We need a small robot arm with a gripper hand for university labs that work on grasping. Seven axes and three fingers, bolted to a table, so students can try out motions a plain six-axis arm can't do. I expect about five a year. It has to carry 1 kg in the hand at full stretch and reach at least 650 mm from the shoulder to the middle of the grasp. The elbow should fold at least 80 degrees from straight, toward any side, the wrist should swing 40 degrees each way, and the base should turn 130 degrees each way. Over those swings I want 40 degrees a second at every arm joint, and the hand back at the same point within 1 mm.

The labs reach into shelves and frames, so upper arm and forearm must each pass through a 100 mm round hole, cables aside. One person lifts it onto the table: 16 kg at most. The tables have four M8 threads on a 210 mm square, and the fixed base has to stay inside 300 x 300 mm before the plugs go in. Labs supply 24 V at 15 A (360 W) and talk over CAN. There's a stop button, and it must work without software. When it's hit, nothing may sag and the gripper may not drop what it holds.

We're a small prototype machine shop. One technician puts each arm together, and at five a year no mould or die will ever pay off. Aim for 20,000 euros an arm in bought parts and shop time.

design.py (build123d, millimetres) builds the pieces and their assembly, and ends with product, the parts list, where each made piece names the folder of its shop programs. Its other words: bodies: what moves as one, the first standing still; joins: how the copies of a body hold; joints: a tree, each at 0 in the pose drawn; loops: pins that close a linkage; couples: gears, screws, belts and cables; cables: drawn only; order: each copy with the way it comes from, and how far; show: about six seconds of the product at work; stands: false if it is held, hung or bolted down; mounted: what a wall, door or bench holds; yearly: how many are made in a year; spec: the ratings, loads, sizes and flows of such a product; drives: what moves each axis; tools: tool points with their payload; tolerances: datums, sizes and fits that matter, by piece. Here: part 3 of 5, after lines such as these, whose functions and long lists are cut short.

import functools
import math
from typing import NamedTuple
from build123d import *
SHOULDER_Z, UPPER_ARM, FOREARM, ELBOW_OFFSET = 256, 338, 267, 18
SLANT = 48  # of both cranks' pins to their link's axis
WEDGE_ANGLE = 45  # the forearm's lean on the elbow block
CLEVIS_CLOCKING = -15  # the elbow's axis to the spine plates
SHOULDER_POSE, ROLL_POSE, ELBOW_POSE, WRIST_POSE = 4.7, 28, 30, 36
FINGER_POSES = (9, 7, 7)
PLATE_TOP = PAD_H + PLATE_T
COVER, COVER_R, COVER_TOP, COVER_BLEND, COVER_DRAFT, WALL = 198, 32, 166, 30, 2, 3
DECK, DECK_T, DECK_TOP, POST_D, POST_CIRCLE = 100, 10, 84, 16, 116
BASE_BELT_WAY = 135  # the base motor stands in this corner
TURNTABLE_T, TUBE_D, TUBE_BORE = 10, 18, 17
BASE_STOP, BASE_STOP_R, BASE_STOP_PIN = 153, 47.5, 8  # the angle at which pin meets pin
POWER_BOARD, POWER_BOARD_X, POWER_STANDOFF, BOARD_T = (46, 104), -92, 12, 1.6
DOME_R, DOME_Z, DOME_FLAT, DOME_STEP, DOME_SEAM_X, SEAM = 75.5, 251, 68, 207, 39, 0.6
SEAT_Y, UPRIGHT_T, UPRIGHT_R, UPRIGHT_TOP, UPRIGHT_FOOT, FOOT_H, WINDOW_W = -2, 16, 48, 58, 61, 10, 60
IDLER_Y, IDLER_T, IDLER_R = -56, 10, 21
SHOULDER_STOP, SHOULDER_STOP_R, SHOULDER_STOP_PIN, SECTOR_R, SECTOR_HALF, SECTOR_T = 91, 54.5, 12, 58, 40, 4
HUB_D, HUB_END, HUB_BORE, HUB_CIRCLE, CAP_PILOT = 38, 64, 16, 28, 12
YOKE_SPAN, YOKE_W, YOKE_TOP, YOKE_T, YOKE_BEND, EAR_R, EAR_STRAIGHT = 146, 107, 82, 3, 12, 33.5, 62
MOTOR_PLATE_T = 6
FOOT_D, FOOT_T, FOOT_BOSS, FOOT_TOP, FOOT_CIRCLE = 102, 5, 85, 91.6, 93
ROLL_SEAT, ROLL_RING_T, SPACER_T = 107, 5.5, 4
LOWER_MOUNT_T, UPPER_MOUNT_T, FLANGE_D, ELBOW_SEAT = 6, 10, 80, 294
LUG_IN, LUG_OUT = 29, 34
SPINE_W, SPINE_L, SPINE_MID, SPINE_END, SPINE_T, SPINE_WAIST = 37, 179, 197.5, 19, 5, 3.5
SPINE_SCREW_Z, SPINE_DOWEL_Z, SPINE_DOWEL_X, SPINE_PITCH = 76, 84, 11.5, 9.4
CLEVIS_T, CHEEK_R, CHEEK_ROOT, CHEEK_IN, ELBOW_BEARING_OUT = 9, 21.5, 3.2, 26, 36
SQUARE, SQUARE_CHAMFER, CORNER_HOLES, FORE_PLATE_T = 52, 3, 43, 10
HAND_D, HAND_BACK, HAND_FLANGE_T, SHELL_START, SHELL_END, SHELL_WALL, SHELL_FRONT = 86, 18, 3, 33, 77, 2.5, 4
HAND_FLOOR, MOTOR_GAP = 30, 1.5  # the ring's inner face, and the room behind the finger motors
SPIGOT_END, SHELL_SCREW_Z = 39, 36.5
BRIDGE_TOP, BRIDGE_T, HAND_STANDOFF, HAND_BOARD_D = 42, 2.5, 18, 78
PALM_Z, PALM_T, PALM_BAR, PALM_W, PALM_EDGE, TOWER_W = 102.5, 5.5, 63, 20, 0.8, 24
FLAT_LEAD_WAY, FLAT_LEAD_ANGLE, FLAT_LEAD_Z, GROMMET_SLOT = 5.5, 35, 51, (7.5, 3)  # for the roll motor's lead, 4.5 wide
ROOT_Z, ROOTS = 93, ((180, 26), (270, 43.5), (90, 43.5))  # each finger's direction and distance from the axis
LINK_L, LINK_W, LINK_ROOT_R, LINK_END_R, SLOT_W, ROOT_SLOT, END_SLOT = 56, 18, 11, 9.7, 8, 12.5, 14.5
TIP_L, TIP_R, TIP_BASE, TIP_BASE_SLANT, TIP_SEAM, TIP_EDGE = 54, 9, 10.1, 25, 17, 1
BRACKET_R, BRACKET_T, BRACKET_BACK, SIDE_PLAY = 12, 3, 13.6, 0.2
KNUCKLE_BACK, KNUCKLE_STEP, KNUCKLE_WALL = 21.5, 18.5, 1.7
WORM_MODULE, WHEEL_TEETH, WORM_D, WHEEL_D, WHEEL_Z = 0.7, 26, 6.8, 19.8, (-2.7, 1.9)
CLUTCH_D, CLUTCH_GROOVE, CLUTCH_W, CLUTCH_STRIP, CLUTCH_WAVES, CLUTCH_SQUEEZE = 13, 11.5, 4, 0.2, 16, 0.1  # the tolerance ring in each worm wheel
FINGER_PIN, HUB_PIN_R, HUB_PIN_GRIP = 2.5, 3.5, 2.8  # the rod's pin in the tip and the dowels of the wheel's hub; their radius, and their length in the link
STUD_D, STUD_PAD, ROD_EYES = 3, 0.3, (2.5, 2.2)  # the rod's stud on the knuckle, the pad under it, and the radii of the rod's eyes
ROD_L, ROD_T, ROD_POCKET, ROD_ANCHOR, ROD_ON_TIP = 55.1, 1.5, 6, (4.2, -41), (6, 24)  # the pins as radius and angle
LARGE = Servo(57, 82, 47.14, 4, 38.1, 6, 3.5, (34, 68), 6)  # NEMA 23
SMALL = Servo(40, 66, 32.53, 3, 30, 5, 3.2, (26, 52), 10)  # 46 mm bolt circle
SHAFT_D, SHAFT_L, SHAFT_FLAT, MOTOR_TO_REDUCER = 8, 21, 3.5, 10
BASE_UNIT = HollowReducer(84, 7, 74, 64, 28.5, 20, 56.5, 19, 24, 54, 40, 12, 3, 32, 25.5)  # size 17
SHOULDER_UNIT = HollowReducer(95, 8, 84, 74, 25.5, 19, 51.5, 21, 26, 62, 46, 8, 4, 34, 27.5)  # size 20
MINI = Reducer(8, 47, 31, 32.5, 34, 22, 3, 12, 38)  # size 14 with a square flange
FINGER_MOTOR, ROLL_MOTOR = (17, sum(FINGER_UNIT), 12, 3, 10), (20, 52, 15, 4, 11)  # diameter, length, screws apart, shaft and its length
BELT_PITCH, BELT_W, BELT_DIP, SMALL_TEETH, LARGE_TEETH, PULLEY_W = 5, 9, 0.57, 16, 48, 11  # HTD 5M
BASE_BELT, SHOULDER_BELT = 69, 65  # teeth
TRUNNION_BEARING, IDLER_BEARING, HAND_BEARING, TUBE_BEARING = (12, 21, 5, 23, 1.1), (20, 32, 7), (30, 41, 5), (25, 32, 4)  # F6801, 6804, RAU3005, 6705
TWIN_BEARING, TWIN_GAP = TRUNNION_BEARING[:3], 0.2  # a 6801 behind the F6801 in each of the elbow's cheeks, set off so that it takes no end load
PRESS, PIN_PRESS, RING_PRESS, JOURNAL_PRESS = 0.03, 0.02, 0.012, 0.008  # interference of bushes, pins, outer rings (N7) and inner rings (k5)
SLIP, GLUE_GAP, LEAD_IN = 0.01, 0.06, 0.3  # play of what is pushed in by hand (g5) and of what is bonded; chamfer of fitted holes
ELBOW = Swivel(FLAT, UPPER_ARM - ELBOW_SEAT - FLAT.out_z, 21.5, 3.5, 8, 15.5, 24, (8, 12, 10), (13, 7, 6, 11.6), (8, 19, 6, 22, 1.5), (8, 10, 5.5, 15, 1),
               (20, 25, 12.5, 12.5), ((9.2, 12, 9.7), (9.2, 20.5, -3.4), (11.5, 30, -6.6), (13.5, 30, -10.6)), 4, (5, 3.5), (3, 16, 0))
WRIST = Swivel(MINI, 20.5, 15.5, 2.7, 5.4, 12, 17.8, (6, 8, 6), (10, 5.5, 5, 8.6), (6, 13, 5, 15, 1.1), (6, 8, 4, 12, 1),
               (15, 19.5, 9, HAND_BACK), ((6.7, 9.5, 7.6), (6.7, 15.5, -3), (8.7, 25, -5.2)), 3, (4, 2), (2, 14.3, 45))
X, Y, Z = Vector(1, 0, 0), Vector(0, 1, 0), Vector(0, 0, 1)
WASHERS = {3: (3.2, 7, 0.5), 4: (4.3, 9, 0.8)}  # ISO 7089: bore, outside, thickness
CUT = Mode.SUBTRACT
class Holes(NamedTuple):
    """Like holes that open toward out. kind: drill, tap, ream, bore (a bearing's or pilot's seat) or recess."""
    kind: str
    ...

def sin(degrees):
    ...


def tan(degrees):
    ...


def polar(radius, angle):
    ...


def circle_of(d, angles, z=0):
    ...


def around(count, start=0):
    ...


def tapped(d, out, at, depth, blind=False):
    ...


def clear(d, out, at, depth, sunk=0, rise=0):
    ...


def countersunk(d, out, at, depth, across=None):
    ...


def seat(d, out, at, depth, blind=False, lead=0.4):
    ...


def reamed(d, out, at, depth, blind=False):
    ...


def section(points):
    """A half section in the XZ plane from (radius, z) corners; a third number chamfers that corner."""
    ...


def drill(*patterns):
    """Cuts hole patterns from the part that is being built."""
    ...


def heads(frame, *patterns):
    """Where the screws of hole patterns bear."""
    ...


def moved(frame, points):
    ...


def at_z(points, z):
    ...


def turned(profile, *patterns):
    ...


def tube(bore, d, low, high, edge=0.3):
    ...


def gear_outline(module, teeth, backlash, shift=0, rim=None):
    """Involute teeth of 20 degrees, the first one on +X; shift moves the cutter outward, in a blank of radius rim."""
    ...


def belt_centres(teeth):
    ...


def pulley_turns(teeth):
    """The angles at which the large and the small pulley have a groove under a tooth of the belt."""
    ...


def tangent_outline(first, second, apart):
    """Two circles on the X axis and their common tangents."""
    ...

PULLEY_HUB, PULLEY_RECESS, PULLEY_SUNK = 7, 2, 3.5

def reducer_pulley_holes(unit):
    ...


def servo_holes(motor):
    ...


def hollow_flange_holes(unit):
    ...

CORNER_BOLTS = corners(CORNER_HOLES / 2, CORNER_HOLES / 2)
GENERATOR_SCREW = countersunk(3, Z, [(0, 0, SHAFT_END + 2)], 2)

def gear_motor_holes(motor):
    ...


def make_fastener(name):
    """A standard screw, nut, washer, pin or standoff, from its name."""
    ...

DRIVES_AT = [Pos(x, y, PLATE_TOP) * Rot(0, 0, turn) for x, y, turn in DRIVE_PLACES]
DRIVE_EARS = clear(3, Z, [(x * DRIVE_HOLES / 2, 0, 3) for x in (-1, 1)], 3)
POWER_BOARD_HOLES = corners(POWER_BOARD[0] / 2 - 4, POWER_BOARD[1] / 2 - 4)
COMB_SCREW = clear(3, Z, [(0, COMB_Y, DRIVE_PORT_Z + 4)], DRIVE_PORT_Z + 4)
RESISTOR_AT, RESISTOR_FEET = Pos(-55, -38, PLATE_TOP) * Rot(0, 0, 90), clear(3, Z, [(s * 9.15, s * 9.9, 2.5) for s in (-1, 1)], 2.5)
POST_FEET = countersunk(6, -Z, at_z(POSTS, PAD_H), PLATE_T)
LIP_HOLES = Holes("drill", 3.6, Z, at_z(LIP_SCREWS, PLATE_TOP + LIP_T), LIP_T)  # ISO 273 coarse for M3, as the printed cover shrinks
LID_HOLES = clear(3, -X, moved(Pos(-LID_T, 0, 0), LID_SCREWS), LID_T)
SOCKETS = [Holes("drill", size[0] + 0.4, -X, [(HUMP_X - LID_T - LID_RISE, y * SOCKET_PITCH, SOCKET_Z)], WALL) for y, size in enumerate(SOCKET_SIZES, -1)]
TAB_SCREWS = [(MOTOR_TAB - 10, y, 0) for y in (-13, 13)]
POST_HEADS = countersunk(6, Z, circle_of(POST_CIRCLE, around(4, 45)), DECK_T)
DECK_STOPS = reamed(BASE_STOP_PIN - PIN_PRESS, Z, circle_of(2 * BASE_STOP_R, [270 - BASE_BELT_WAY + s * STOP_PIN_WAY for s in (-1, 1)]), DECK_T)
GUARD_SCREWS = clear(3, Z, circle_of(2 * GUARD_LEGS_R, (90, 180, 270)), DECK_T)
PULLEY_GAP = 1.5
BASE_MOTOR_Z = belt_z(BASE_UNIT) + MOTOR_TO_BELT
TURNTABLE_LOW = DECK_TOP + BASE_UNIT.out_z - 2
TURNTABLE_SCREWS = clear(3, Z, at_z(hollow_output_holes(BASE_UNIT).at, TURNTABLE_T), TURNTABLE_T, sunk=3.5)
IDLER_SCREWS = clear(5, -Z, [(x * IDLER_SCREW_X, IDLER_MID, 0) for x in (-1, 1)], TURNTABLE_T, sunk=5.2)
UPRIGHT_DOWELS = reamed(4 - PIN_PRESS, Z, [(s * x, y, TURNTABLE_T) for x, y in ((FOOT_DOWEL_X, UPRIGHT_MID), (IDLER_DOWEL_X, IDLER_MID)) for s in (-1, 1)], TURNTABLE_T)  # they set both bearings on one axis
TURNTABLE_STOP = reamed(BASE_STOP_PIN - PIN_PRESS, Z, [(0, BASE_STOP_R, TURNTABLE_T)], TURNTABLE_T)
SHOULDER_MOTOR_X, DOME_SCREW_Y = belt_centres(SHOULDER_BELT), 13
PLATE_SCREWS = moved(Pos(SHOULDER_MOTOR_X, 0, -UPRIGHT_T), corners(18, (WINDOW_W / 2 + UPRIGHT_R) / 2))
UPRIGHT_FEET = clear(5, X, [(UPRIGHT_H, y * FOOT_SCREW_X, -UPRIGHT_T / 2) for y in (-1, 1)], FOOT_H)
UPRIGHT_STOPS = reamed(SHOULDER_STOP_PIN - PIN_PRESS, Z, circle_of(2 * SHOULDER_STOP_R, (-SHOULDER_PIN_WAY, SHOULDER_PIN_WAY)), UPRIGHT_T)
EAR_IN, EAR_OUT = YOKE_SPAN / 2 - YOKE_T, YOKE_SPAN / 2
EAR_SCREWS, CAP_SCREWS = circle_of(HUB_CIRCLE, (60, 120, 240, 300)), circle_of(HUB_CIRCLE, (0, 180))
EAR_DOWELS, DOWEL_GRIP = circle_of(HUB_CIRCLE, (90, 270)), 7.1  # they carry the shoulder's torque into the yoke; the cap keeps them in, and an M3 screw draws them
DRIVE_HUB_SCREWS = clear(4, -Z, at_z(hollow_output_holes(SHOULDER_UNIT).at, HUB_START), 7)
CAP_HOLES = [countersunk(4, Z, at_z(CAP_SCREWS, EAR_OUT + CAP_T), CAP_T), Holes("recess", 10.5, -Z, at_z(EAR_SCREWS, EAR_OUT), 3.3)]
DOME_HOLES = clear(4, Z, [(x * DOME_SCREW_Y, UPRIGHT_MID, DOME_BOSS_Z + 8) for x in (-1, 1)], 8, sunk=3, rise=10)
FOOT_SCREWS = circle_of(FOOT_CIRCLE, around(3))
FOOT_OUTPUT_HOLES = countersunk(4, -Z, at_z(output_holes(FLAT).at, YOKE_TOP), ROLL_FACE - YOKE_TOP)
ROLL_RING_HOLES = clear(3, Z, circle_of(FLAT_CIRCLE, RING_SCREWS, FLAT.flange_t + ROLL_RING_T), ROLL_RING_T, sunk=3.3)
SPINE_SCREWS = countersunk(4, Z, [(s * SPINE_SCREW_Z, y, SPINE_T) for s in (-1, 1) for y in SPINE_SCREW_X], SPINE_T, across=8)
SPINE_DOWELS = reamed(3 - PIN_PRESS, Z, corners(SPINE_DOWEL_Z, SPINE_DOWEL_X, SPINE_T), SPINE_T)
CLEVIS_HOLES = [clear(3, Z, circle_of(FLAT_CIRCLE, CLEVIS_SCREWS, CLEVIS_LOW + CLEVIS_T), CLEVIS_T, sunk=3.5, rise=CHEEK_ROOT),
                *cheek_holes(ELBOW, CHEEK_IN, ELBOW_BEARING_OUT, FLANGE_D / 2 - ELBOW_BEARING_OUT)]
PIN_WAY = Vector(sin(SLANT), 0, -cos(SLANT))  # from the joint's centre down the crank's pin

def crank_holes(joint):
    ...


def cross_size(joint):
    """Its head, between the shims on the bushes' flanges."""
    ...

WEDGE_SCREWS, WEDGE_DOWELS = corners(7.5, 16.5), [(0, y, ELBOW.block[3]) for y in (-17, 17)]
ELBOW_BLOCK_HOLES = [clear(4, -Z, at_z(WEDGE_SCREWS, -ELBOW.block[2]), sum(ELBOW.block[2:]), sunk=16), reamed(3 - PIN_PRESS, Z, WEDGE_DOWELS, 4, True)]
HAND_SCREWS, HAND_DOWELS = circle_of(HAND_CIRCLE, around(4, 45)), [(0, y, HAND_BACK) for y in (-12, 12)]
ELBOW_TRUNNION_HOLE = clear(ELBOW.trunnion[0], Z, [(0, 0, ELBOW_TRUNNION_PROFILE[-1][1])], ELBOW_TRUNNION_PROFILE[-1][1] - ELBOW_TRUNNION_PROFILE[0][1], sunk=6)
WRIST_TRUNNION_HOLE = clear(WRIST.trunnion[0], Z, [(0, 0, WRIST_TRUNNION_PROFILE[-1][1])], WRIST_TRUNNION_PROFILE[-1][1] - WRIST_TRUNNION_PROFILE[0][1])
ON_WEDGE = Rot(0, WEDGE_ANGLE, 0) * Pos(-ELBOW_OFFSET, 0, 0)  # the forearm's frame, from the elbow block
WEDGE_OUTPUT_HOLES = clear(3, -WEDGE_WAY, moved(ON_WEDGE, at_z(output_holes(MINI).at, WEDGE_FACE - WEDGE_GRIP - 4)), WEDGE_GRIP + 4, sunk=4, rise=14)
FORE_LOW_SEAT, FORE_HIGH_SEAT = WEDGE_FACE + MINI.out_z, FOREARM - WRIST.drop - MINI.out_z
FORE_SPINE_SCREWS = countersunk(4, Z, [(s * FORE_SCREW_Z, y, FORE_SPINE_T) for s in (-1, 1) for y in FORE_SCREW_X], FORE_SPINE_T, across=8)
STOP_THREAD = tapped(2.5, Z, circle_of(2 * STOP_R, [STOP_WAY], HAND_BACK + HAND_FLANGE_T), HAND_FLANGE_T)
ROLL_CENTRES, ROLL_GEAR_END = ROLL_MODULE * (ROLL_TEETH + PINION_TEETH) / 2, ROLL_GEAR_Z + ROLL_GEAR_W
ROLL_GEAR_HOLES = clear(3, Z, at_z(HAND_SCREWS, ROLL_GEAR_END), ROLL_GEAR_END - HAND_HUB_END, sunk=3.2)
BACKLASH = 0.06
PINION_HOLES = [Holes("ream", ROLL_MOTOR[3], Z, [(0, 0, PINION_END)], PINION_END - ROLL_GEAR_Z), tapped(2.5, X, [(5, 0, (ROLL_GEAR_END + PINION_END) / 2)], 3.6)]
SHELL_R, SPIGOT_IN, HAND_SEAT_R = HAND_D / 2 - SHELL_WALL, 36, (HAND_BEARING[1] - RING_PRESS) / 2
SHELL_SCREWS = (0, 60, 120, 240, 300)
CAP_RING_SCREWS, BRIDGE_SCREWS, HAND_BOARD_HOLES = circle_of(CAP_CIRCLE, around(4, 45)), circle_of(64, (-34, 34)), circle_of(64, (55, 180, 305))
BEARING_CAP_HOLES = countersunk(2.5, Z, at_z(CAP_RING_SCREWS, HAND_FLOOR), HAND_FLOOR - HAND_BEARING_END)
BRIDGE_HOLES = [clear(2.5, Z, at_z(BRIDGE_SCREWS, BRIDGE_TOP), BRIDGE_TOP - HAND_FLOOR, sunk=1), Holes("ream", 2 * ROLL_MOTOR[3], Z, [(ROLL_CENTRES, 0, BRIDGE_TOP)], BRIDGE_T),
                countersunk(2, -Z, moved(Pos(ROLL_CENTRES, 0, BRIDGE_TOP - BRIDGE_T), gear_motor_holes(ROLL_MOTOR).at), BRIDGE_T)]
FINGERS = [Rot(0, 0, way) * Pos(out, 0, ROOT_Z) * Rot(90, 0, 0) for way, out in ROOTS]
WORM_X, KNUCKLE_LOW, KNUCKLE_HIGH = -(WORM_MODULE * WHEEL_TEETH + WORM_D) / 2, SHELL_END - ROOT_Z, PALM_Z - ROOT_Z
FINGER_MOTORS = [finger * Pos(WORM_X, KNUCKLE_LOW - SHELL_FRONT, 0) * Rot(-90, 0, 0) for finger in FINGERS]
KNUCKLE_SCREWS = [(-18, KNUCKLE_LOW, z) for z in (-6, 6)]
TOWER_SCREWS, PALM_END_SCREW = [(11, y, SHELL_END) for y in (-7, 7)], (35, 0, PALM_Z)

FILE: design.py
def make_hand_board():
    with BuildPart() as board:
        with BuildSketch() as outline:
            Circle(HAND_BOARD_D / 2)
            with Locations(*[(m.position.X, m.position.Y) for m in FINGER_MOTORS]):
                Circle(FINGER_MOTOR[0] / 2 + 3, mode=CUT)
            first = FINGER_MOTORS[0].position.X
            add(Pos(first, 0) * tangent_outline(FINGER_MOTOR[0] / 2 + 3, 3.5, -first), mode=CUT)  # way for the slip ring's wires
            with Locations((ROLL_CENTRES, 0)):
                Circle(ROLL_MOTOR[0] / 2 + 3, mode=CUT)
            fillet([v for v in outline.vertices() if Vector(v).length > HAND_BOARD_D / 2 - 0.1], 1.5)
        extrude(amount=BOARD_T)
        drill(Holes("drill", 2.7, -Z, HAND_BOARD_HOLES, BOARD_T))
    return board.part


SHELL_PROFILE = [(SHELL_R, SHELL_START, 0.4), (HAND_D / 2, SHELL_START), (HAND_D / 2, SHELL_END, 2), (0, SHELL_END), (0, SHELL_END - SHELL_FRONT), (SHELL_R, SHELL_END - SHELL_FRONT)]
FINGER_MOTOR_SCREWS = countersunk(2, Z, at_z([p for m in FINGER_MOTORS for p in moved(m, gear_motor_holes(FINGER_MOTOR).at)], SHELL_END), SHELL_FRONT)
TOWER_FEET = clear(3, Z, TOWER_SCREWS, SHELL_FRONT)
SHELL_RIM_HOLES = [clear(2.5, Vector(*polar(1, a)), circle_of(HAND_D, [a], SHELL_SCREW_Z), SHELL_WALL + 0.5) for a in SHELL_SCREWS]
GROMMET_SLOT_AT = Plane(origin=(*polar(HAND_D / 2, FLAT_LEAD_ANGLE), FLAT_LEAD_Z), x_dir=polar(1, FLAT_LEAD_ANGLE + 90), z_dir=polar(1, FLAT_LEAD_ANGLE))
SHELL_HOLES = [Holes("ream", 2 * FINGER_MOTOR[3], Z, at_z([tuple(m.position) for m in FINGER_MOTORS], SHELL_END), SHELL_FRONT), FINGER_MOTOR_SCREWS, TOWER_FEET,
               tapped(2.5, Z, [p for finger in FINGERS for p in moved(finger, KNUCKLE_SCREWS)], SHELL_FRONT),
               Holes("recess", FLAT_LEAD_WAY + 0.5, Z, [(ROLL_CENTRES + ROLL_MOTOR[0] / 2 - 1, 0, SHELL_END)], SHELL_FRONT),  # the lead passes here as the shell is lowered
               Holes("recess", ROLL_MOTOR[0] + 0.6, Z, [(ROLL_CENTRES, 0, SHELL_END)], SHELL_FRONT), *SHELL_RIM_HOLES]
NOTCH_W, NOTCH_DEPTH = 22, 4


def make_hand_shell():
    with BuildPart() as shell:
        revolve(section(SHELL_PROFILE), Axis.Z)
        with BuildSketch(Plane.YZ.offset(-HAND_D / 2)):  # notch in the rim
            with Locations((0, SHELL_START)):
                RectangleRounded(NOTCH_W, 2 * NOTCH_DEPTH, 2.2)
        extrude(amount=6, mode=CUT)
        with BuildSketch(GROMMET_SLOT_AT):
            SlotOverall(*GROMMET_SLOT)
        extrude(amount=-SHELL_WALL - 0.5, mode=CUT)
        drill(*SHELL_HOLES)
    return shell.part


def make_lead_grommet():
    length, width = GROMMET_SLOT
    with BuildPart() as grommet:
        for more, height in ((PRESS, 0.2 - SHELL_WALL), (1.5, 0.6)):
            with BuildSketch():
                SlotOverall(length + more, width + more)
                SlotOverall(FLAT_LEAD_WAY, 1, mode=CUT)
            extrude(amount=height)
    return grommet.part


KNUCKLE_W, STEP_Y = LINK_W + 2 * SIDE_PLAY, -3
TOWER_HOLES = [Holes("recess", ROLL_MOTOR[0] + 0.6, -Z, [(ROLL_CENTRES, 0, SHELL_END)], BRIDGE_TOP + ROLL_MOTOR[1] + 1 - SHELL_END), tapped(3, -Z, TOWER_SCREWS, 7.5, True),
               tapped(8, Z, [(0, 0, PALM_Z)], 12, True), tapped(2.5, Z, [PALM_END_SCREW], PALM_Z - BRIDGE_TOP - ROLL_MOTOR[1] - 1)]
TOWER_SLOT_END, TOWER_SLOT_DEPTH = ROOT_Z + 3, 3  # open toward the shell


def palm_stem():
    with BuildSketch() as stem:
        Rectangle(ROLL_CENTRES, TOWER_W, align=(Align.MIN, Align.CENTER))
        with Locations((ROLL_CENTRES, 0)):
            Circle(TOWER_W / 2)
    return stem.sketch


def plain_tower():
    bar, back = ROOTS[1][1] - KNUCKLE_BACK - 0.2, KNUCKLE_STEP + 0.2 - ROOTS[0][1]
    with BuildPart() as tower:
        with BuildSketch(Plane.XY.offset(SHELL_END)) as plan:
            add(palm_stem())
            with Locations((back, 0)):
                Rectangle(KNUCKLE_W / 2 - back, 2 * bar, align=(Align.MIN, Align.CENTER))
            fillet([v for v in plan.vertices() if abs(v.X - KNUCKLE_W / 2) < 0.01 and abs(v.Y) < TOWER_W / 2 + 0.1], 3.2)
        extrude(amount=PALM_Z - SHELL_END)
        with Locations((KNUCKLE_BACK + 0.2 - ROOTS[0][1], 0, SHELL_END)):  # over the first knuckle's foot
            Box(10, 3 * bar, ROOT_Z + STEP_Y + 0.2 - SHELL_END, align=(Align.MAX, Align.CENTER, Align.MIN), mode=CUT)
        drill(*TOWER_HOLES)
    return tower.part


def make_tower():
    with BuildPart() as tower:
        add(plain_tower())
        with BuildSketch(Plane.YZ.offset(ROLL_CENTRES + TOWER_W / 2)):
            with Locations((0, SHELL_END)):
                SlotOverall(2 * (TOWER_SLOT_END - SHELL_END), FLAT_LEAD_WAY, rotation=90)
        extrude(amount=-TOWER_SLOT_DEPTH, mode=CUT)
    return tower.part


PALM_HOLES = [countersunk(8, Z, [(0, 0, PALM_Z + PALM_T)], PALM_T), clear(2.5, Z, at_z([PALM_END_SCREW], PALM_Z + PALM_T), PALM_T, sunk=1.8)]


def make_palm():
    with BuildPart() as palm:
        with BuildSketch(Plane.XY.offset(PALM_Z)) as plan:
            add(palm_stem())
            SlotOverall(PALM_BAR, PALM_W, rotation=90)
            fillet([v for v in plan.vertices() if abs(v.X - PALM_W / 2) < 0.01 and abs(v.Y) < TOWER_W / 2 + 0.1], 1.6)
        extrude(amount=PALM_T)
        chamfer(palm.faces().sort_by(Axis.Z)[-1].edges(), PALM_EDGE)
        drill(*PALM_HOLES)
    return palm.part


TONGUE = SLOT_W / 2 - SIDE_PLAY  # half the width of what runs in a link's slots
# The grip pushes the worm toward the palm, where its small pivot runs on a hardened disc; the washer takes the light thrust of opening.
WORM_BUSH, THRUST_DISC, WORM_WASHER, BRACKET_BUSH = (3, 4.5, 3), (4.2, 0.5), (3.1, 8, 0.25), (3, 6, BRACKET_T)
DISC_Y = KNUCKLE_HIGH - 1 - THRUST_DISC[1]
BUSH_Y = DISC_Y - WORM_BUSH[2]
BRACKET_SCREW, WORM_SET_Y = (-10.3, -11.8), KNUCKLE_LOW + 3.3
KNUCKLE_SCREW_HOLES = clear(2.5, Y, [(x, KNUCKLE_HIGH, z) for x, _, z in KNUCKLE_SCREWS], KNUCKLE_HIGH - KNUCKLE_LOW, sunk=KNUCKLE_HIGH - KNUCKLE_LOW - 8.3)
STUD_R, STUD_END, STUD_EDGE = STUD_D / 2 - 0.03, ROD_POCKET - 0.15, 0.2
MESH_WINDOW = Holes("recess", 6, -Z, [(3 - LINK_ROOT_R - 0.3, 0, -TONGUE)], 1.2)
GREASE_SLOT, GREASE_SLOT_W = [(-10, y, 0) for y in (-5.3, 4.2)], 2.5  # beside the mesh, under the link
KNUCKLE_HOLES = [MESH_WINDOW, Holes("recess", WHEEL_D + 0.4, -Z, [(0, 0, -TONGUE)], 2 * TONGUE - KNUCKLE_WALL), Holes("recess", WORM_D + 2, -Y, [(WORM_X, KNUCKLE_LOW, 0)], BUSH_Y - KNUCKLE_LOW),
                 seat(WORM_BUSH[1], -Y, (WORM_X, BUSH_Y, 0), WORM_BUSH[2], True, 0), Holes("recess", THRUST_DISC[0] + 0.1, -Y, [(WORM_X, DISC_Y, 0)], THRUST_DISC[1]),
                 Holes("ream", 3.04, Z, [(0, 0, TONGUE + STUD_PAD)], KNUCKLE_WALL + STUD_PAD), KNUCKLE_SCREW_HOLES,
                 Holes("drill", 2.5, -X, [(-KNUCKLE_BACK, WORM_SET_Y, 0)], KNUCKLE_BACK + WORM_X - WORM_D / 2),  # for the key to the worm's set screw
                 *[tapped(2, Z * s, [(*BRACKET_SCREW, s * KNUCKLE_W / 2)], 3.7, True) for s in (-1, 1)]]


def make_knuckle():
    """Its round lug is the hood of the worm wheel. The rod's stud is milled from the solid: it bends at 95 MPa in the hardest grip, and at 150 when the clutch slips."""
    room = LINK_ROOT_R + 0.4
    with BuildPart() as knuckle:
        with BuildSketch():
            Polygon((-KNUCKLE_BACK, KNUCKLE_LOW), (0, KNUCKLE_LOW), (0, 0), (-room, 0), (-room, KNUCKLE_HIGH), (-KNUCKLE_STEP, KNUCKLE_HIGH), (-KNUCKLE_STEP, STEP_Y), (-KNUCKLE_BACK, STEP_Y), align=None)
            Circle(room, mode=CUT)
        extrude(amount=KNUCKLE_W / 2, both=True)
        with BuildSketch() as hood:
            Circle(LINK_ROOT_R)
            Polygon((-room - 1, KNUCKLE_LOW), (0, KNUCKLE_LOW), (0, KNUCKLE_HIGH), (-room - 1, KNUCKLE_HIGH), align=None)
            fillet([v for v in hood.vertices() if v.X < 1 and abs(Vector(v).length - LINK_ROOT_R) < 0.01], 3.2)
        extrude(amount=TONGUE, both=True)
        with BuildSketch(Plane.XY.offset(TONGUE)):
            SlotArc(Edge.make_line((0, 0), polar(*ROD_ANCHOR)), 2 * ROD_EYES[0])
        extrude(amount=STUD_PAD, dir=Z)
        with Locations((*polar(*ROD_ANCHOR), 0)):
            add(turned([(0, TONGUE), (STUD_R, TONGUE), (STUD_R, STUD_END, STUD_EDGE), (0, STUD_END)]))
        with BuildSketch(Plane.XY.offset(TONGUE - KNUCKLE_WALL)):
            SlotArc(Edge.make_line(*GREASE_SLOT), GREASE_SLOT_W)
        extrude(amount=KNUCKLE_W, dir=Z, mode=CUT)
        drill(*KNUCKLE_HOLES)
    return knuckle.part


def make_thrust_disc():
    d, thickness = THRUST_DISC
    return turned([(0, 0), (d / 2, 0), (d / 2, thickness), (0, thickness)])


def make_worm_washer():
    return turned(tube(*WORM_WASHER[:2], 0, WORM_WASHER[2], 0.03))


BRACKET_HOLES = [reamed(BRACKET_BUSH[1], Z, [(0, 0, BRACKET_T)], BRACKET_T), clear(2, Z, [(*BRACKET_SCREW, BRACKET_T)], BRACKET_T)]


def make_root_bracket():
    with BuildPart() as bracket:
        with BuildSketch() as outline:
            Circle(BRACKET_R)
            Polygon((-BRACKET_BACK, KNUCKLE_LOW), (1, KNUCKLE_LOW), polar(BRACKET_R, -45), (0, 3), (-BRACKET_BACK, 3), align=None)
            fillet([v for v in outline.vertices() if abs(v.Y - 3) < 0.01 and v.X > 1 - BRACKET_BACK], 1.6)
        extrude(amount=BRACKET_T)
        drill(*BRACKET_HOLES)
    return bracket.part


# The worm has z along its motor's shaft, from the wheel's axis. It is nitrided and its flanks are polished, as the wheel's aluminium bronze scuffs on soft steel
WORM_LEAD, LEAD_ANGLE, WORM_HUB = math.pi * WORM_MODULE, math.degrees(math.atan(WORM_MODULE / WORM_D)), 8
WORM_ROOT, WORM_TIP, WORM_START = WORM_D / 2 - 1.25 * WORM_MODULE, WORM_D / 2 + WORM_MODULE, KNUCKLE_LOW + 0.3
WORM_THREAD = (-4.5, 4.5)
WORM_PROFILE = [(0, WORM_START), (WORM_HUB / 2, WORM_START, 0.3), (WORM_HUB / 2, -7.5), (WORM_ROOT - 0.1, -7.5), (WORM_ROOT - 0.1, WORM_THREAD[0]), (WORM_TIP, WORM_THREAD[0]), (WORM_TIP, WORM_THREAD[1]),
                (WORM_BUSH[0] / 2, WORM_THREAD[1], 0.3), (WORM_BUSH[0] / 2, DISC_Y - 0.5), (0.7, DISC_Y - 0.02), (0, DISC_Y - 0.02)]
WORM_HOLES = [Holes("ream", FINGER_MOTOR[3], -Z, [(0, 0, WORM_START)], 6, True), tapped(2, X, [(WORM_HUB / 2, 0, WORM_SET_Y)], 3)]
WORM_GROOVE = WORM_LEAD / 2 + 0.02 - 2.5 * WORM_MODULE * tan(20)  # its width at the root


def make_worm():
    depth = WORM_TIP + 0.1 - WORM_ROOT
    groove = section([(WORM_ROOT + r, z * (WORM_GROOVE / 2 + r * tan(20))) for r, z in ((0, -1), (depth, -1), (depth, 1), (0, 1))])
    turn = Solid.sweep(groove, Wire([Edge.make_helix(WORM_LEAD, WORM_LEAD, WORM_D / 2)]), is_frenet=True)
    with BuildPart() as worm:
        revolve(section(WORM_PROFILE), Axis.Z)
        for k in range(-3, 3):
            add(Pos(0, 0, k * WORM_LEAD) * turn, mode=CUT)
        drill(*WORM_HOLES)
    return worm.part


WHEEL_BACK, WHEEL_COLLAR_R = 0.1 - SLOT_W / 2, 8

WHEEL_PROFILE = [(CLUTCH_D / 2, WHEEL_BACK, LEAD_IN), (WHEEL_COLLAR_R, WHEEL_BACK), (WHEEL_COLLAR_R, WHEEL_Z[0]), (WHEEL_D / 2, WHEEL_Z[0]), (WHEEL_D / 2, WHEEL_Z[1]), (CLUTCH_D / 2, WHEEL_Z[1])]
WHEEL_TWIST = math.degrees(tan(LEAD_ANGLE) / (WORM_MODULE * WHEEL_TEETH / 2))  # degrees a millimetre
THROAT_R = WORM_D / 2 - WORM_MODULE


def throat(z):
    """How far the worm's round draws back from the wheel, so far beside its middle. Beyond the throat the teeth run on straight, and back it."""
    return WORM_TIP - math.sqrt(WORM_TIP ** 2 - min(abs(z), WHEEL_Z[1]) ** 2)


def make_worm_wheel():
    """Throated: its teeth wrap the worm and touch it along lines, at 480 MPa in a grip and 610 when the clutch slips; their roots then bend at 260."""
    low, high = WHEEL_Z
    with BuildPart() as wheel:
        levels = [low, *[high * k / 2 for k in range(-2, 3)]]
        loft([Pos(0, 0, z) * Rot(0, 0, z * WHEEL_TWIST) * gear_outline(WORM_MODULE, WHEEL_TEETH, BACKLASH, throat(z), WHEEL_D / 2) for z in levels], ruled=True)
        Torus(-WORM_X, THROAT_R, mode=CUT)
        Hole(WHEEL_COLLAR_R - 0.5)
        revolve(section([*WHEEL_PROFILE[:2], (WHEEL_COLLAR_R, high), WHEEL_PROFILE[-1]]), Axis.Z)
    return wheel.part


# The wheel drives its hub through a tolerance ring, which is the finger's overload clutch. Rings are picked on the bench to slip at 2 to 2.6 N m:
# over the drive's peak, and at 25 N on an open fingertip. The wheel has teeth all round, so that after a slip the finger is only homed again.
WHEEL_DOWELS, WHEEL_HUB_R, WHEEL_HUB_Z = [(0, s * HUB_PIN_R) for s in (-1, 1)], CLUTCH_D / 2 - 0.02, (-SLOT_W / 2, WHEEL_Z[1])
CLUTCH_Z = sum(WHEEL_HUB_Z) / 2
CLUTCH_ENDS = [CLUTCH_Z + s * (CLUTCH_W / 2 + 0.05) for s in (-1, 1)]
WHEEL_HUB_PROFILE = [(0, WHEEL_HUB_Z[0]), (WHEEL_HUB_R, WHEEL_HUB_Z[0]), (WHEEL_HUB_R, CLUTCH_ENDS[0]), *[(CLUTCH_GROOVE / 2, z) for z in CLUTCH_ENDS],
                     (WHEEL_HUB_R, CLUTCH_ENDS[1]), (WHEEL_HUB_R, WHEEL_HUB_Z[1]), (0, WHEEL_HUB_Z[1])]
WHEEL_HUB_HOLES = [reamed(d - PIN_PRESS, -Z, at_z(points, WHEEL_HUB_Z[0]), WHEEL_HUB_Z[1] - WHEEL_HUB_Z[0]) for d, points in ((3, [(0, 0)]), (FINGER_PIN, WHEEL_DOWELS))]


def make_wheel_hub():
    return turned(WHEEL_HUB_PROFILE, *WHEEL_HUB_HOLES)


def make_tolerance_ring():
    """Corrugated spring strip, drawn with its waves at their free height."""
    foot, crest = CLUTCH_GROOVE / 2 + CLUTCH_STRIP, CLUTCH_D / 2 + CLUTCH_SQUEEZE
    wave = [(foot, -0.4), (crest, -0.1), (crest, 0.1), (foot, 0.4)]
    with BuildPart() as ring:
        with BuildSketch():
            for inset, mode in ((0, Mode.ADD), (CLUTCH_STRIP, CUT)):
                Polygon(*[polar(r - inset, a + share * 360 / CLUTCH_WAVES) for a in around(CLUTCH_WAVES) for r, share in wave], align=None, mode=mode)
            Rectangle(CLUTCH_D, 0.2, rotation=180 / CLUTCH_WAVES, align=(Align.MIN, Align.CENTER), mode=CUT)  # its joint
        extrude(amount=CLUTCH_W / 2, both=True)
    return ring.part


LINK_SCREWS = [(19, 6.3), (37, -5.9)]


def link_holes(side):
    """side -1: the half that the wheel drives; 1: the half that hides the rod."""
    floor = ROD_POCKET if side > 0 else SLOT_W / 2
    pins = [reamed(3, Z * -side, [(0, 0, side * floor)], LINK_W / 2 - floor), Holes("bore", 3, Z * -side, [(LINK_L, 0, side * floor)], LINK_W / 2 - 0.9 - floor, True)]
    if side > 0:
        return [*pins, clear(2, Z, at_z(LINK_SCREWS, LINK_W / 2), LINK_W / 2, sunk=2.2)]
    return [*pins, tapped(2, Z, at_z(LINK_SCREWS, 0), 6, True), reamed(FINGER_PIN, Z, at_z(WHEEL_DOWELS, -floor), HUB_PIN_GRIP + 0.1, True)]


def link_half(side):
    with BuildPart() as half:
        extrude(tangent_outline(LINK_ROOT_R, LINK_END_R, LINK_L), LINK_W / 2, dir=Z * side)
        with BuildSketch():  # the fork at each end
            with Locations((ROOT_SLOT - 15, 0), (LINK_L - END_SLOT + 15, 0)):
                Rectangle(30, 30)
        extrude(amount=side * SLOT_W / 2, mode=CUT)
        if side > 0:
            with BuildSketch() as pocket:
                Circle(ROD_ANCHOR[0] + ROD_EYES[0] + 0.4)
                with Locations((LINK_L, 0)):
                    Circle(ROD_ON_TIP[0] + 2.5)
                Polygon((0, -6.6), (LINK_L, 0), (LINK_L, 8.3), (0, 0), align=None)
            extrude(amount=ROD_POCKET, mode=CUT)
        drill(*link_holes(side))
    return half.part


def make_driven_link_half():
    return link_half(-1)


def make_rod_link_half():
    return link_half(1)


TIP_HOLES = [Holes("ream", 3.04, Z, [(0, 0, TONGUE)], 2 * TONGUE), reamed(FINGER_PIN - PIN_PRESS, Z, [(*polar(*ROD_ON_TIP), TONGUE)], 2 * TONGUE)]
TIP_POCKET, TIP_POCKET_X = (32, 13.6, 11), 30


def make_fingertip():
    with BuildPart() as tip:
        with BuildSketch():
            with Locations((TIP_L / 2 - TIP_R / 2, 0)):
                SlotOverall(TIP_L + TIP_R, 2 * TIP_R)
        extrude(amount=LINK_W / 2, both=True)
        with Locations(*[Rot(0, 0, -TIP_BASE_SLANT) * Pos(TIP_BASE - 20, 0, s * (TONGUE + 5)) for s in (-1, 1)]):  # leaves the tongue
            Box(40, 40, 10, mode=CUT)
        chamfer([edge for side in tip.faces().filter_by(Plane.XY) if abs(side.center().Z) > TONGUE + 1 for edge in side.edges()], TIP_EDGE)
        for face, across in ((Plane.XZ, [(TIP_SEAM, s * LINK_W / 2) for s in (-1, 1)]), (Plane.XY, [(TIP_SEAM, TIP_R)])):  # the seam on both sides and in front
            with BuildSketch(face):
                with Locations(*across):
                    RegularPolygon(SEAM / 2, 4)
            extrude(amount=LINK_W, both=True, mode=CUT)
        with BuildSketch(Plane.XZ.offset(TIP_R)):  # pocket in the back
            with Locations((TIP_POCKET_X, 0)):
                RectangleRounded(*TIP_POCKET[:2], 2.7)
        extrude(amount=-TIP_POCKET[2], mode=CUT)
        drill(*TIP_HOLES)
    return tip.part


ROD_HOLES = [Holes("ream", d, Z, [(x, 0, ROD_T)], ROD_T) for x, d in ((0, STUD_D), (ROD_L, FINGER_PIN + 0.04))]


def make_coupling_rod():
    with BuildPart() as rod:
        with BuildSketch() as outline:
            Rectangle(ROD_L, 2, align=(Align.MIN, Align.CENTER))
            Circle(ROD_EYES[0])
            with Locations((ROD_L, 0)):
                Circle(ROD_EYES[1])
            fillet([v for v in outline.vertices() if abs(abs(v.Y) - 1) < 0.01], 1.5)
        extrude(amount=ROD_T)
        drill(*ROD_HOLES)
    return rod.part


# ---------------------------------------------------------------- where everything stands
def facing(out, x_dir=Z):
    return Plane(origin=(0, 0, 0), x_dir=x_dir, z_dir=out).location


def up(z):
    return Pos(0, 0, z)


def swivel_frames(centre, pitch):
    """Crank, block and cross at this pitch: tan(pitch) = -tan(slant) cos(crank)."""
    turn = math.degrees(math.acos(-tan(pitch) / tan(SLANT)))
    block = centre * Rot(0, pitch, 0)
    return centre * Rot(0, 0, turn), block, block * Rot(math.degrees(math.asin(sin(SLANT) * sin(turn))), 0, 0)


def finger_frames(root, angle):
    """Link, tip, rod and worm at this angle of the link."""
    anchor, knee = Vector(*polar(*ROD_ANCHOR)), Vector(*polar(LINK_L, angle))
    reach, arm = anchor - knee, ROD_ON_TIP[0]
    pin_angle = math.degrees(math.atan2(reach.Y, reach.X) - math.acos((reach.length ** 2 + arm ** 2 - ROD_L ** 2) / (2 * reach.length * arm)))
    rod = knee + Vector(*polar(arm, pin_angle)) - anchor
    return (root * Rot(0, 0, angle), root * Pos(knee) * Rot(0, 0, pin_angle - ROD_ON_TIP[1]),
            root * Pos(anchor + Z * (SLOT_W / 2 + SIDE_PLAY)) * Rot(0, 0, math.degrees(math.atan2(rod.Y, rod.X))),
            root * Pos(WORM_X, 0, 0) * Rot(-90, 0, 0) * Rot(0, 0, WHEEL_TEETH * angle))


FLIP, BENCH = Rot(180, 0, 0), Location()
DECK_AT = Rot(0, 0, BASE_BELT_WAY) * up(DECK_TOP)
BASE_MOTOR_AT = DECK_AT * Pos(belt_centres(BASE_BELT), 0, BASE_MOTOR_Z) * Rot(0, 0, -90) * FLIP
BASE_INPUT_AT = DECK_AT * Rot(0, 0, pulley_turns(BASE_BELT)[0])
TUBE_BEARING_AT = up(DECK_TOP + BASE_UNIT.in_z - PULLEY_W)
BASE_ROTOR_AT = DECK_AT * Pos(belt_centres(BASE_BELT), 0, BASE_MOTOR_Z) * Rot(0, 0, pulley_turns(BASE_BELT)[1]) * FLIP
UPRIGHT_AT, IDLER_AT = (Pos(0, y, SHOULDER_Z) * facing(Y, -Z) for y in (SEAT_Y, IDLER_Y))
SHOULDER_MOTOR_AT = UPRIGHT_AT * Pos(SHOULDER_MOTOR_X, 0, -UPRIGHT_T) * Rot(0, 180, 0)
SHOULDER_INPUT_AT = UPRIGHT_AT * Rot(0, 0, pulley_turns(SHOULDER_BELT)[0])
SHOULDER_ROTOR_AT = UPRIGHT_AT * Pos(SHOULDER_MOTOR_X, 0, -UPRIGHT_T) * Rot(0, 0, pulley_turns(SHOULDER_BELT)[1]) * FLIP
PULLEYS_AT = [rotor * up(MOTOR_PLATE_T + PULLEY_GAP) for rotor in (BASE_ROTOR_AT, SHOULDER_ROTOR_AT)]
YOKE_AT = up(SHOULDER_Z) * Rot(0, SHOULDER_POSE, 0)
EARS_AT = NEAR_EAR, FAR_EAR = [YOKE_AT * facing(Y * s) for s in (-1, 1)]
ARM_AT = YOKE_AT * Rot(0, 0, ROLL_POSE)
ROLL_AT, ELBOW_SEAT_AT = ARM_AT * up(ROLL_SEAT) * FLIP, ARM_AT * up(ELBOW_SEAT)
ARM_MOTORS_AT = [ROLL_AT * up(-SPACER_T - LOWER_MOUNT_T), ELBOW_SEAT_AT * up(-UPPER_MOUNT_T)]
SPINES_AT = [ARM_AT * Pos(0, s * LUG_OUT, SPINE_MID) * facing(Y * s) for s in (-1, 1)]
ELBOW_AT = ARM_AT * Rot(0, 0, CLEVIS_CLOCKING) * up(UPPER_ARM)
ELBOW_CRANK_AT, ELBOW_BLOCK_AT, ELBOW_CROSS_AT = swivel_frames(ELBOW_AT, ELBOW_POSE - WEDGE_ANGLE)
FORE_AT = ELBOW_BLOCK_AT * ON_WEDGE
FORE_SEATS_AT = FORE_ROLL_AT, WRIST_SEAT_AT = [FORE_AT * up(FORE_LOW_SEAT) * FLIP, FORE_AT * up(FORE_HIGH_SEAT)]
FORE_MOTORS_AT = [frame * up(-FORE_PLATE_T) for frame in FORE_SEATS_AT]
FORE_SPINES_AT = [FORE_AT * Pos(0, s * SQUARE / 2, (FORE_LOW_SEAT + FORE_HIGH_SEAT) / 2) * facing(Y * s) for s in (-1, 1)]
WRIST_AT = FORE_AT * up(FOREARM)
WRIST_CRANK_AT, HAND_AT, WRIST_CROSS_AT = swivel_frames(WRIST_AT, WRIST_POSE)
PINION_AT = HAND_AT * Pos(ROLL_CENTRES, 0, 0)
ROOTS_AT = [HAND_AT * finger for finger in FINGERS]
LINKS_AT, TIPS_AT, RODS_AT, WORMS_AT = zip(*map(finger_frames, ROOTS_AT, FINGER_POSES))
BRACKETS_AT = [root * up(z) for root in ROOTS_AT for z in (-KNUCKLE_W / 2 - BRACKET_T, KNUCKLE_W / 2)]
TRUNNIONS_AT = [block * facing(Y * s) for block in (ELBOW_BLOCK_AT, HAND_AT) for s in (-1, 1)]
TRUNNION_BEARINGS_AT = [frame * up(out - TRUNNION_BEARING[2]) for frame, out in zip(TRUNNIONS_AT, (ELBOW_BEARING_OUT,) * 2 + (SQUARE / 2,) * 2)]
TWIN_BEARINGS_AT = [place * up(-TWIN_BEARING[2] - TWIN_GAP) for place in TRUNNION_BEARINGS_AT[:2]]
TRUNNION_SHIMS_AT = [frame * up(joint.block[1]) for frame, joint in zip(TRUNNIONS_AT, (ELBOW, ELBOW, WRIST, WRIST))]
ELBOW_PIN_ENDS, WRIST_PIN_ENDS = ([cross * facing(X * s) * up(joint.block[0]) for s in (-1, 1)] for cross, joint in ((ELBOW_CROSS_AT, ELBOW), (WRIST_CROSS_AT, WRIST)))
SLEEVES_AT = [frame * Pos(PIN_WAY * (joint.boss_from + joint.sleeve[2] + 0.3)) * facing(-PIN_WAY, Y) for frame, joint in ((ELBOW_CRANK_AT, ELBOW), (WRIST_CRANK_AT, WRIST))]
ELBOW_THRUSTS_AT, WRIST_THRUSTS_AT = ([block * facing(X * s) * up(-joint.steps[0][0]) for s in (-1, 1)] for block, joint in ((ELBOW_BLOCK_AT, ELBOW), (HAND_AT, WRIST)))
ELBOW_SHIMS_AT, WRIST_SHIMS_AT = ([end * up(cross_size(joint)[0] / 2 - joint.block[0]) for end in ends] for ends, joint in ((ELBOW_PIN_ENDS, ELBOW), (WRIST_PIN_ENDS, WRIST)))
SOCKETS_AT, LEAD_GROMMET_AT = [place * up(-WALL) for place in heads(BENCH, *SOCKETS)], HAND_AT * GROMMET_SLOT_AT.location


def on_face(frame, points, out=Z):
    return [frame * Pos(*p) * facing(out, X if abs(out.Z) > 0.5 else Z) for p in points]


def each(frames, *patterns):
    return [place for frame in frames for place in heads(frame, *patterns)]


# Standard parts: the name, what is bought, the bodies that share the copies evenly, and the places.
FINGER = lambda part: [f"{part} {k}" for k in (1, 2, 3)]
HARDWARE = {
    "Lip screw": ("ISO4762 M3x10", ["base"], heads(BENCH, LIP_HOLES)),
    "Lid screw": ("TAPPING 2.9x13", ["base"], heads(BENCH, LID_HOLES)),
    "Drive screw": ("ISO4762 M3x8", ["base"], each(DRIVES_AT, DRIVE_EARS)),
    "Power standoff": (f"hexagon standoff M3x{POWER_STANDOFF}", ["base"], on_face(Pos(POWER_BOARD_X, 0, PLATE_TOP), POWER_BOARD_HOLES)),
    "Power board screw": ("ISO4762 M3x5", ["base"], on_face(Pos(POWER_BOARD_X, 0, PLATE_TOP + POWER_STANDOFF + BOARD_T), POWER_BOARD_HOLES)),
    "Comb screw": ("ISO4762 M3x20", ["base"], each(DRIVES_AT[1:], COMB_SCREW)),
    "Resistor screw": ("ISO4762 M3x8", ["base"], heads(RESISTOR_AT, RESISTOR_FEET)),
    "Post foot screw": ("ISO10642 M6x20", ["base"], heads(BENCH, POST_FEET)),
    "Post head screw": ("ISO10642 M6x20", ["base"], heads(DECK_AT, POST_HEADS)),
    "Base reducer screw": ("ISO4762 M3x14", ["base"], heads(DECK_AT, hollow_flange_holes(BASE_UNIT))),
    "Base motor screw": ("ISO4762 M3x10", ["base"], heads(BASE_MOTOR_AT, servo_holes(SMALL))),
    "Base tension washer": ("ISO7089 M4", ["base"], on_face(DECK_AT, TAB_SCREWS)),
    "Base tension screw": ("ISO4762 M4x25", ["base"], on_face(DECK_AT * up(WASHERS[4][2]), TAB_SCREWS)),
    "Base pulley screw": ("ISO4762 M3x8", ["base input"], heads(BASE_INPUT_AT * up(BASE_UNIT.in_z), reducer_pulley_holes(BASE_UNIT))),
    "Guard screw": ("TAPPING 2.9x19", ["base"], heads(DECK_AT, GUARD_SCREWS)),
    "Deck stop pin": (f"hardened dowel pin ISO8734 {BASE_STOP_PIN}x24", ["base"], on_face(DECK_AT * up(-DECK_T), DECK_STOPS.at)),
    "Turntable stop pin": (f"hardened dowel pin ISO8734 {BASE_STOP_PIN}x20", ["turret"], on_face(up(TURNTABLE_LOW - 20), TURNTABLE_STOP.at)),
    "Upright dowel": ("ISO2338 4x16", ["turret"], on_face(up(TURNTABLE_LOW - TURNTABLE_T), UPRIGHT_DOWELS.at)),
    "Shoulder stop pin": (f"hardened dowel pin ISO8734 {SHOULDER_STOP_PIN}x50", ["turret"], on_face(UPRIGHT_AT * up(-UPRIGHT_T), UPRIGHT_STOPS.at)),
    "Pulley set screw": ("ISO4026 M4x4", ["base rotor", "shoulder rotor"], [place for p in PULLEYS_AT for place in on_face(p, [(SHAFT_FLAT + 4, 0, PULLEY_HUB / 2)], X)]),
    "Turntable screw": ("ISO4762 M3x10", ["turret"], heads(up(TURNTABLE_LOW), TURNTABLE_SCREWS)),
    "Idler screw": ("ISO4762 M5x16", ["turret"], heads(up(TURNTABLE_LOW), IDLER_SCREWS)),
    "Upright screw": ("ISO4762 M5x20", ["turret"], on_face(UPRIGHT_AT * Pos(-FOOT_H, 0, 0), UPRIGHT_FEET.at, -X)),
    "Shoulder reducer screw": ("ISO4762 M3x14", ["turret"], heads(UPRIGHT_AT, hollow_flange_holes(SHOULDER_UNIT))),
    "Shoulder motor screw": ("ISO4762 M4x12", ["turret"], heads(SHOULDER_MOTOR_AT, servo_holes(LARGE))),
    "Shoulder tension washer": ("ISO7089 M4", ["turret"], on_face(UPRIGHT_AT * up(-MOTOR_PLATE_T), PLATE_SCREWS, -Z)),
    "Shoulder tension screw": ("ISO4762 M4x12", ["turret"], on_face(UPRIGHT_AT * up(-MOTOR_PLATE_T - WASHERS[4][2]), PLATE_SCREWS, -Z)),
    "Shoulder pulley screw": ("ISO4762 M3x12", ["shoulder input"], heads(SHOULDER_INPUT_AT * up(SHOULDER_UNIT.in_z), reducer_pulley_holes(SHOULDER_UNIT))),
    "Dome screw": ("ISO4762 M4x12", ["turret"], heads(BENCH, DOME_HOLES)),
    "Hub screw": ("ISO4762 M4x16", ["yoke"], on_face(FAR_EAR * up(DRIVE_HUB_SCREWS.depth + SECTOR_T), DRIVE_HUB_SCREWS.at)),
    "Ear screw": ("ISO7380 M5x16", ["yoke"], [place for ear in EARS_AT for place in on_face(ear * up(EAR_OUT), EAR_SCREWS)]),
    "Ear dowel": ("hardened pull dowel with M3 thread DIN7979 5x16", ["yoke"], on_face(FAR_EAR * up(HUB_END - DOWEL_GRIP), EAR_DOWELS)),
    "Cap screw": ("ISO10642 M4x20", ["yoke"], each(EARS_AT, CAP_HOLES[0])),
    "Foot screw": ("ISO4762 M4x8", ["yoke"], on_face(YOKE_AT * up(YOKE_TOP + FOOT_T), FOOT_SCREWS)),
    "Roll output screw": ("ISO10642 M4x12", ["yoke"], heads(YOKE_AT, FOOT_OUTPUT_HOLES)),
    "Roll ring screw": ("ISO4762 M3x20", ["upper arm"], heads(ROLL_AT, ROLL_RING_HOLES)),
    "Arm motor screw": ("ISO4762 M4x12", ["upper arm"], each(ARM_MOTORS_AT, servo_holes(LARGE))),
    "Generator screw": ("ISO10642 M3x8", [f"{axis} rotor" for axis in ("arm roll", "elbow", "forearm roll", "wrist")], each([ROLL_AT, ELBOW_SEAT_AT, *FORE_SEATS_AT], GENERATOR_SCREW)),
    "Spine screw": ("countersunk screw DIN7991 M4x10", ["upper arm"], [p for p in each(SPINES_AT, SPINE_SCREWS) if not (p.position.Z < SHOULDER_Z + SPINE_MID and abs((ARM_AT.inverse() * p).position.X) < SPINE_PITCH)]),
    "Spine dowel": ("ISO2338 3x8", ["upper arm"], [p * up(-8) for p in each(SPINES_AT, SPINE_DOWELS)]),
    "Clevis screw": ("ISO4762 M3x20", ["upper arm"], heads(ELBOW_AT, CLEVIS_HOLES[0])),
    "Elbow crank screw": ("ISO10642 M4x8", ["elbow crank"], heads(ELBOW_CRANK_AT, crank_holes(ELBOW)[0])),
    "Pin washer": ("washer 4x11", ["elbow cross"], ELBOW_PIN_ENDS),
    "Pin screw": ("ISO4762 M4x8", ["elbow cross"], [p * up(1) for p in ELBOW_PIN_ENDS]),
    "Elbow trunnion screw": ("zinc flake coated class 12.9 ISO4762 M5x20", ["elbow block"], each(TRUNNIONS_AT[:2], ELBOW_TRUNNION_HOLE)),
    "Wedge screw": ("ISO4762 M4x16", ["elbow block"], heads(ELBOW_BLOCK_AT, ELBOW_BLOCK_HOLES[0])),
    "Wedge dowel": ("ISO2338 3x8", ["elbow block"], on_face(ELBOW_BLOCK_AT * up(-4), WEDGE_DOWELS)),
    "Forearm output screw": ("ISO4762 M3x16", ["elbow block"], heads(ELBOW_BLOCK_AT, WEDGE_OUTPUT_HOLES)),
    "Forearm bolt": ("ISO4762 M4x25", ["forearm"], on_face(FORE_ROLL_AT * up(MINI.flange_t), CORNER_BOLTS)),
    "Forearm nut": ("ISO10511 M4", ["forearm"], on_face(FORE_MOTORS_AT[0], CORNER_BOLTS, -Z)),
    "Wrist bolt": ("ISO4762 M4x25", ["forearm"], on_face(FORE_MOTORS_AT[1], CORNER_BOLTS, -Z)),
    "Forearm motor screw": ("ISO4762 M3x12", ["forearm"], each(FORE_MOTORS_AT, servo_holes(SMALL))),
    "Forearm spine screw": ("countersunk screw DIN7991 M4x10", ["forearm"], each(FORE_SPINES_AT, FORE_SPINE_SCREWS)),
    "Wrist crank screw": ("ISO10642 M3x8", ["wrist crank"], heads(WRIST_CRANK_AT, crank_holes(WRIST)[0])),
    "Wrist pin washer": ("ISO7089 M3", ["wrist cross"], WRIST_PIN_ENDS),
    "Wrist pin screw": ("ISO7380 M3x5", ["wrist cross"], [p * up(WASHERS[3][2]) for p in WRIST_PIN_ENDS]),
    "Wrist trunnion screw": ("ISO4762 M4x16", ["wrist block"], each(TRUNNIONS_AT[2:], WRIST_TRUNNION_HOLE)),
    "Hand dowel": ("ISO2338 3x8", ["wrist block"], on_face(HAND_AT * up(-5.2), HAND_DOWELS)),
    "Roll stop screw": ("ISO4762 M2.5x3", ["wrist block"], heads(HAND_AT, STOP_THREAD)),
    "Hand screw": ("ISO4762 M3x20", ["wrist block"], heads(HAND_AT, ROLL_GEAR_HOLES)),
    "Bearing cap screw": ("ISO10642 M2.5x6", ["hand"], heads(HAND_AT, BEARING_CAP_HOLES)),
    "Bridge screw": ("ISO4762 M2.5x16", ["hand"], heads(HAND_AT, BRIDGE_HOLES[0])),
    "Roll motor screw": ("ISO10642 M2x5", ["hand"], heads(HAND_AT, BRIDGE_HOLES[2])),
    "Pinion set screw": ("ISO4026 M2.5x3", ["hand pinion"], [p * up(ROLL_MOTOR[3] / 2 - 0.5 + 3 - 5) for p in heads(PINION_AT, PINION_HOLES[1])]),
    "Hand standoff": (f"hexagon standoff M2.5x{HAND_STANDOFF}", ["hand"], on_face(HAND_AT * up(HAND_FLOOR), HAND_BOARD_HOLES)),
    "Hand board screw": ("ISO4762 M2.5x5", ["hand"], on_face(HAND_AT * up(HAND_FLOOR + HAND_STANDOFF + BOARD_T), HAND_BOARD_HOLES)),
    "Shell screw": ("ISO7045 M2.5x6", ["hand"], heads(HAND_AT, *SHELL_RIM_HOLES)),
    "Finger motor screw": ("ISO10642 M2x6", ["hand"], heads(HAND_AT, FINGER_MOTOR_SCREWS)),
    "Worm set screw": ("ISO4026 M2x3", FINGER("worm"), each(WORMS_AT, WORM_HOLES[1])),

    "Knuckle screw": ("ISO4762 M2.5x12", ["hand"], each(ROOTS_AT, KNUCKLE_SCREW_HOLES)),
    "Tower screw": ("ISO4762 M3x10", ["hand"], on_face(HAND_AT * up(-SHELL_FRONT), TOWER_SCREWS, -Z)),
    "Palm screw": ("ISO10642 M8x16", ["hand"], heads(HAND_AT, PALM_HOLES[0])),
    "Palm end screw": ("ISO4762 M2.5x8", ["hand"], heads(HAND_AT, PALM_HOLES[1])),
    "Bracket screw": ("ISO7045 M2x6", ["hand"], [p for root in ROOTS_AT for s in (-1, 1) for p in on_face(root, [(*BRACKET_SCREW, s * (KNUCKLE_W / 2 + BRACKET_T))], Z * s)]),
    "Root pin": ("ISO2338 3x24", FINGER("link"), [link * up(-12) for link in LINKS_AT]),
    "Wheel dowel": (f"ISO2338 {FINGER_PIN}x8", FINGER("link"), [p for link in LINKS_AT for p in on_face(link, at_z(WHEEL_DOWELS, -SLOT_W / 2 - HUB_PIN_GRIP))]),
    "Middle pin": ("ISO2338 3x16", FINGER("link"), [link * Pos(LINK_L, 0, -8) for link in LINKS_AT]),
    "Link screw": ("ISO4762 M2x12", FINGER("link"), each(LINKS_AT, link_holes(1)[-1])),
    "Tip pin": (f"ISO2338 {FINGER_PIN}x8", FINGER("tip"), [tip * Pos(*polar(*ROD_ON_TIP), ROD_POCKET - 8.15) for tip in TIPS_AT]),
}


def hardware(name):
    standard, _, places = HARDWARE[name]
    return [place * make_fastener(standard) for place in places]


# ---------------------------------------------------------------- plugs and ties of the motors' leads
POWER_PLUG, ENCODER_PLUG, TIE_D = (18, 13, 26), (11, 10, 22), 12  # mated pairs: width, depth, length


@functools.cache
def make_plug(size):
    width, depth, length = size
    with BuildPart() as plug:
        with BuildSketch():
            RectangleRounded(width, depth, 1)
        extrude(amount=length / 2)
        with BuildSketch():
            RectangleRounded(width - 2.5, depth - 2.5, 1)
        extrude(amount=-length / 2)
        with Locations((0, -depth / 2, 0)):  # latch
            Box(4, 4, length / 2)
    return plug.part


def make_cable_tie():
    with BuildPart() as tie:
        with BuildSketch():
            Circle(TIE_D / 2 + 1)
            with Locations((-TIE_D / 2 - 2, 0)):
                Rectangle(4, 4.5)
                Rectangle(30, 0.8, align=(Align.MAX, Align.CENTER))
            Circle(TIE_D / 2, mode=CUT)
        extrude(amount=1.5, both=True)
    return tie.part
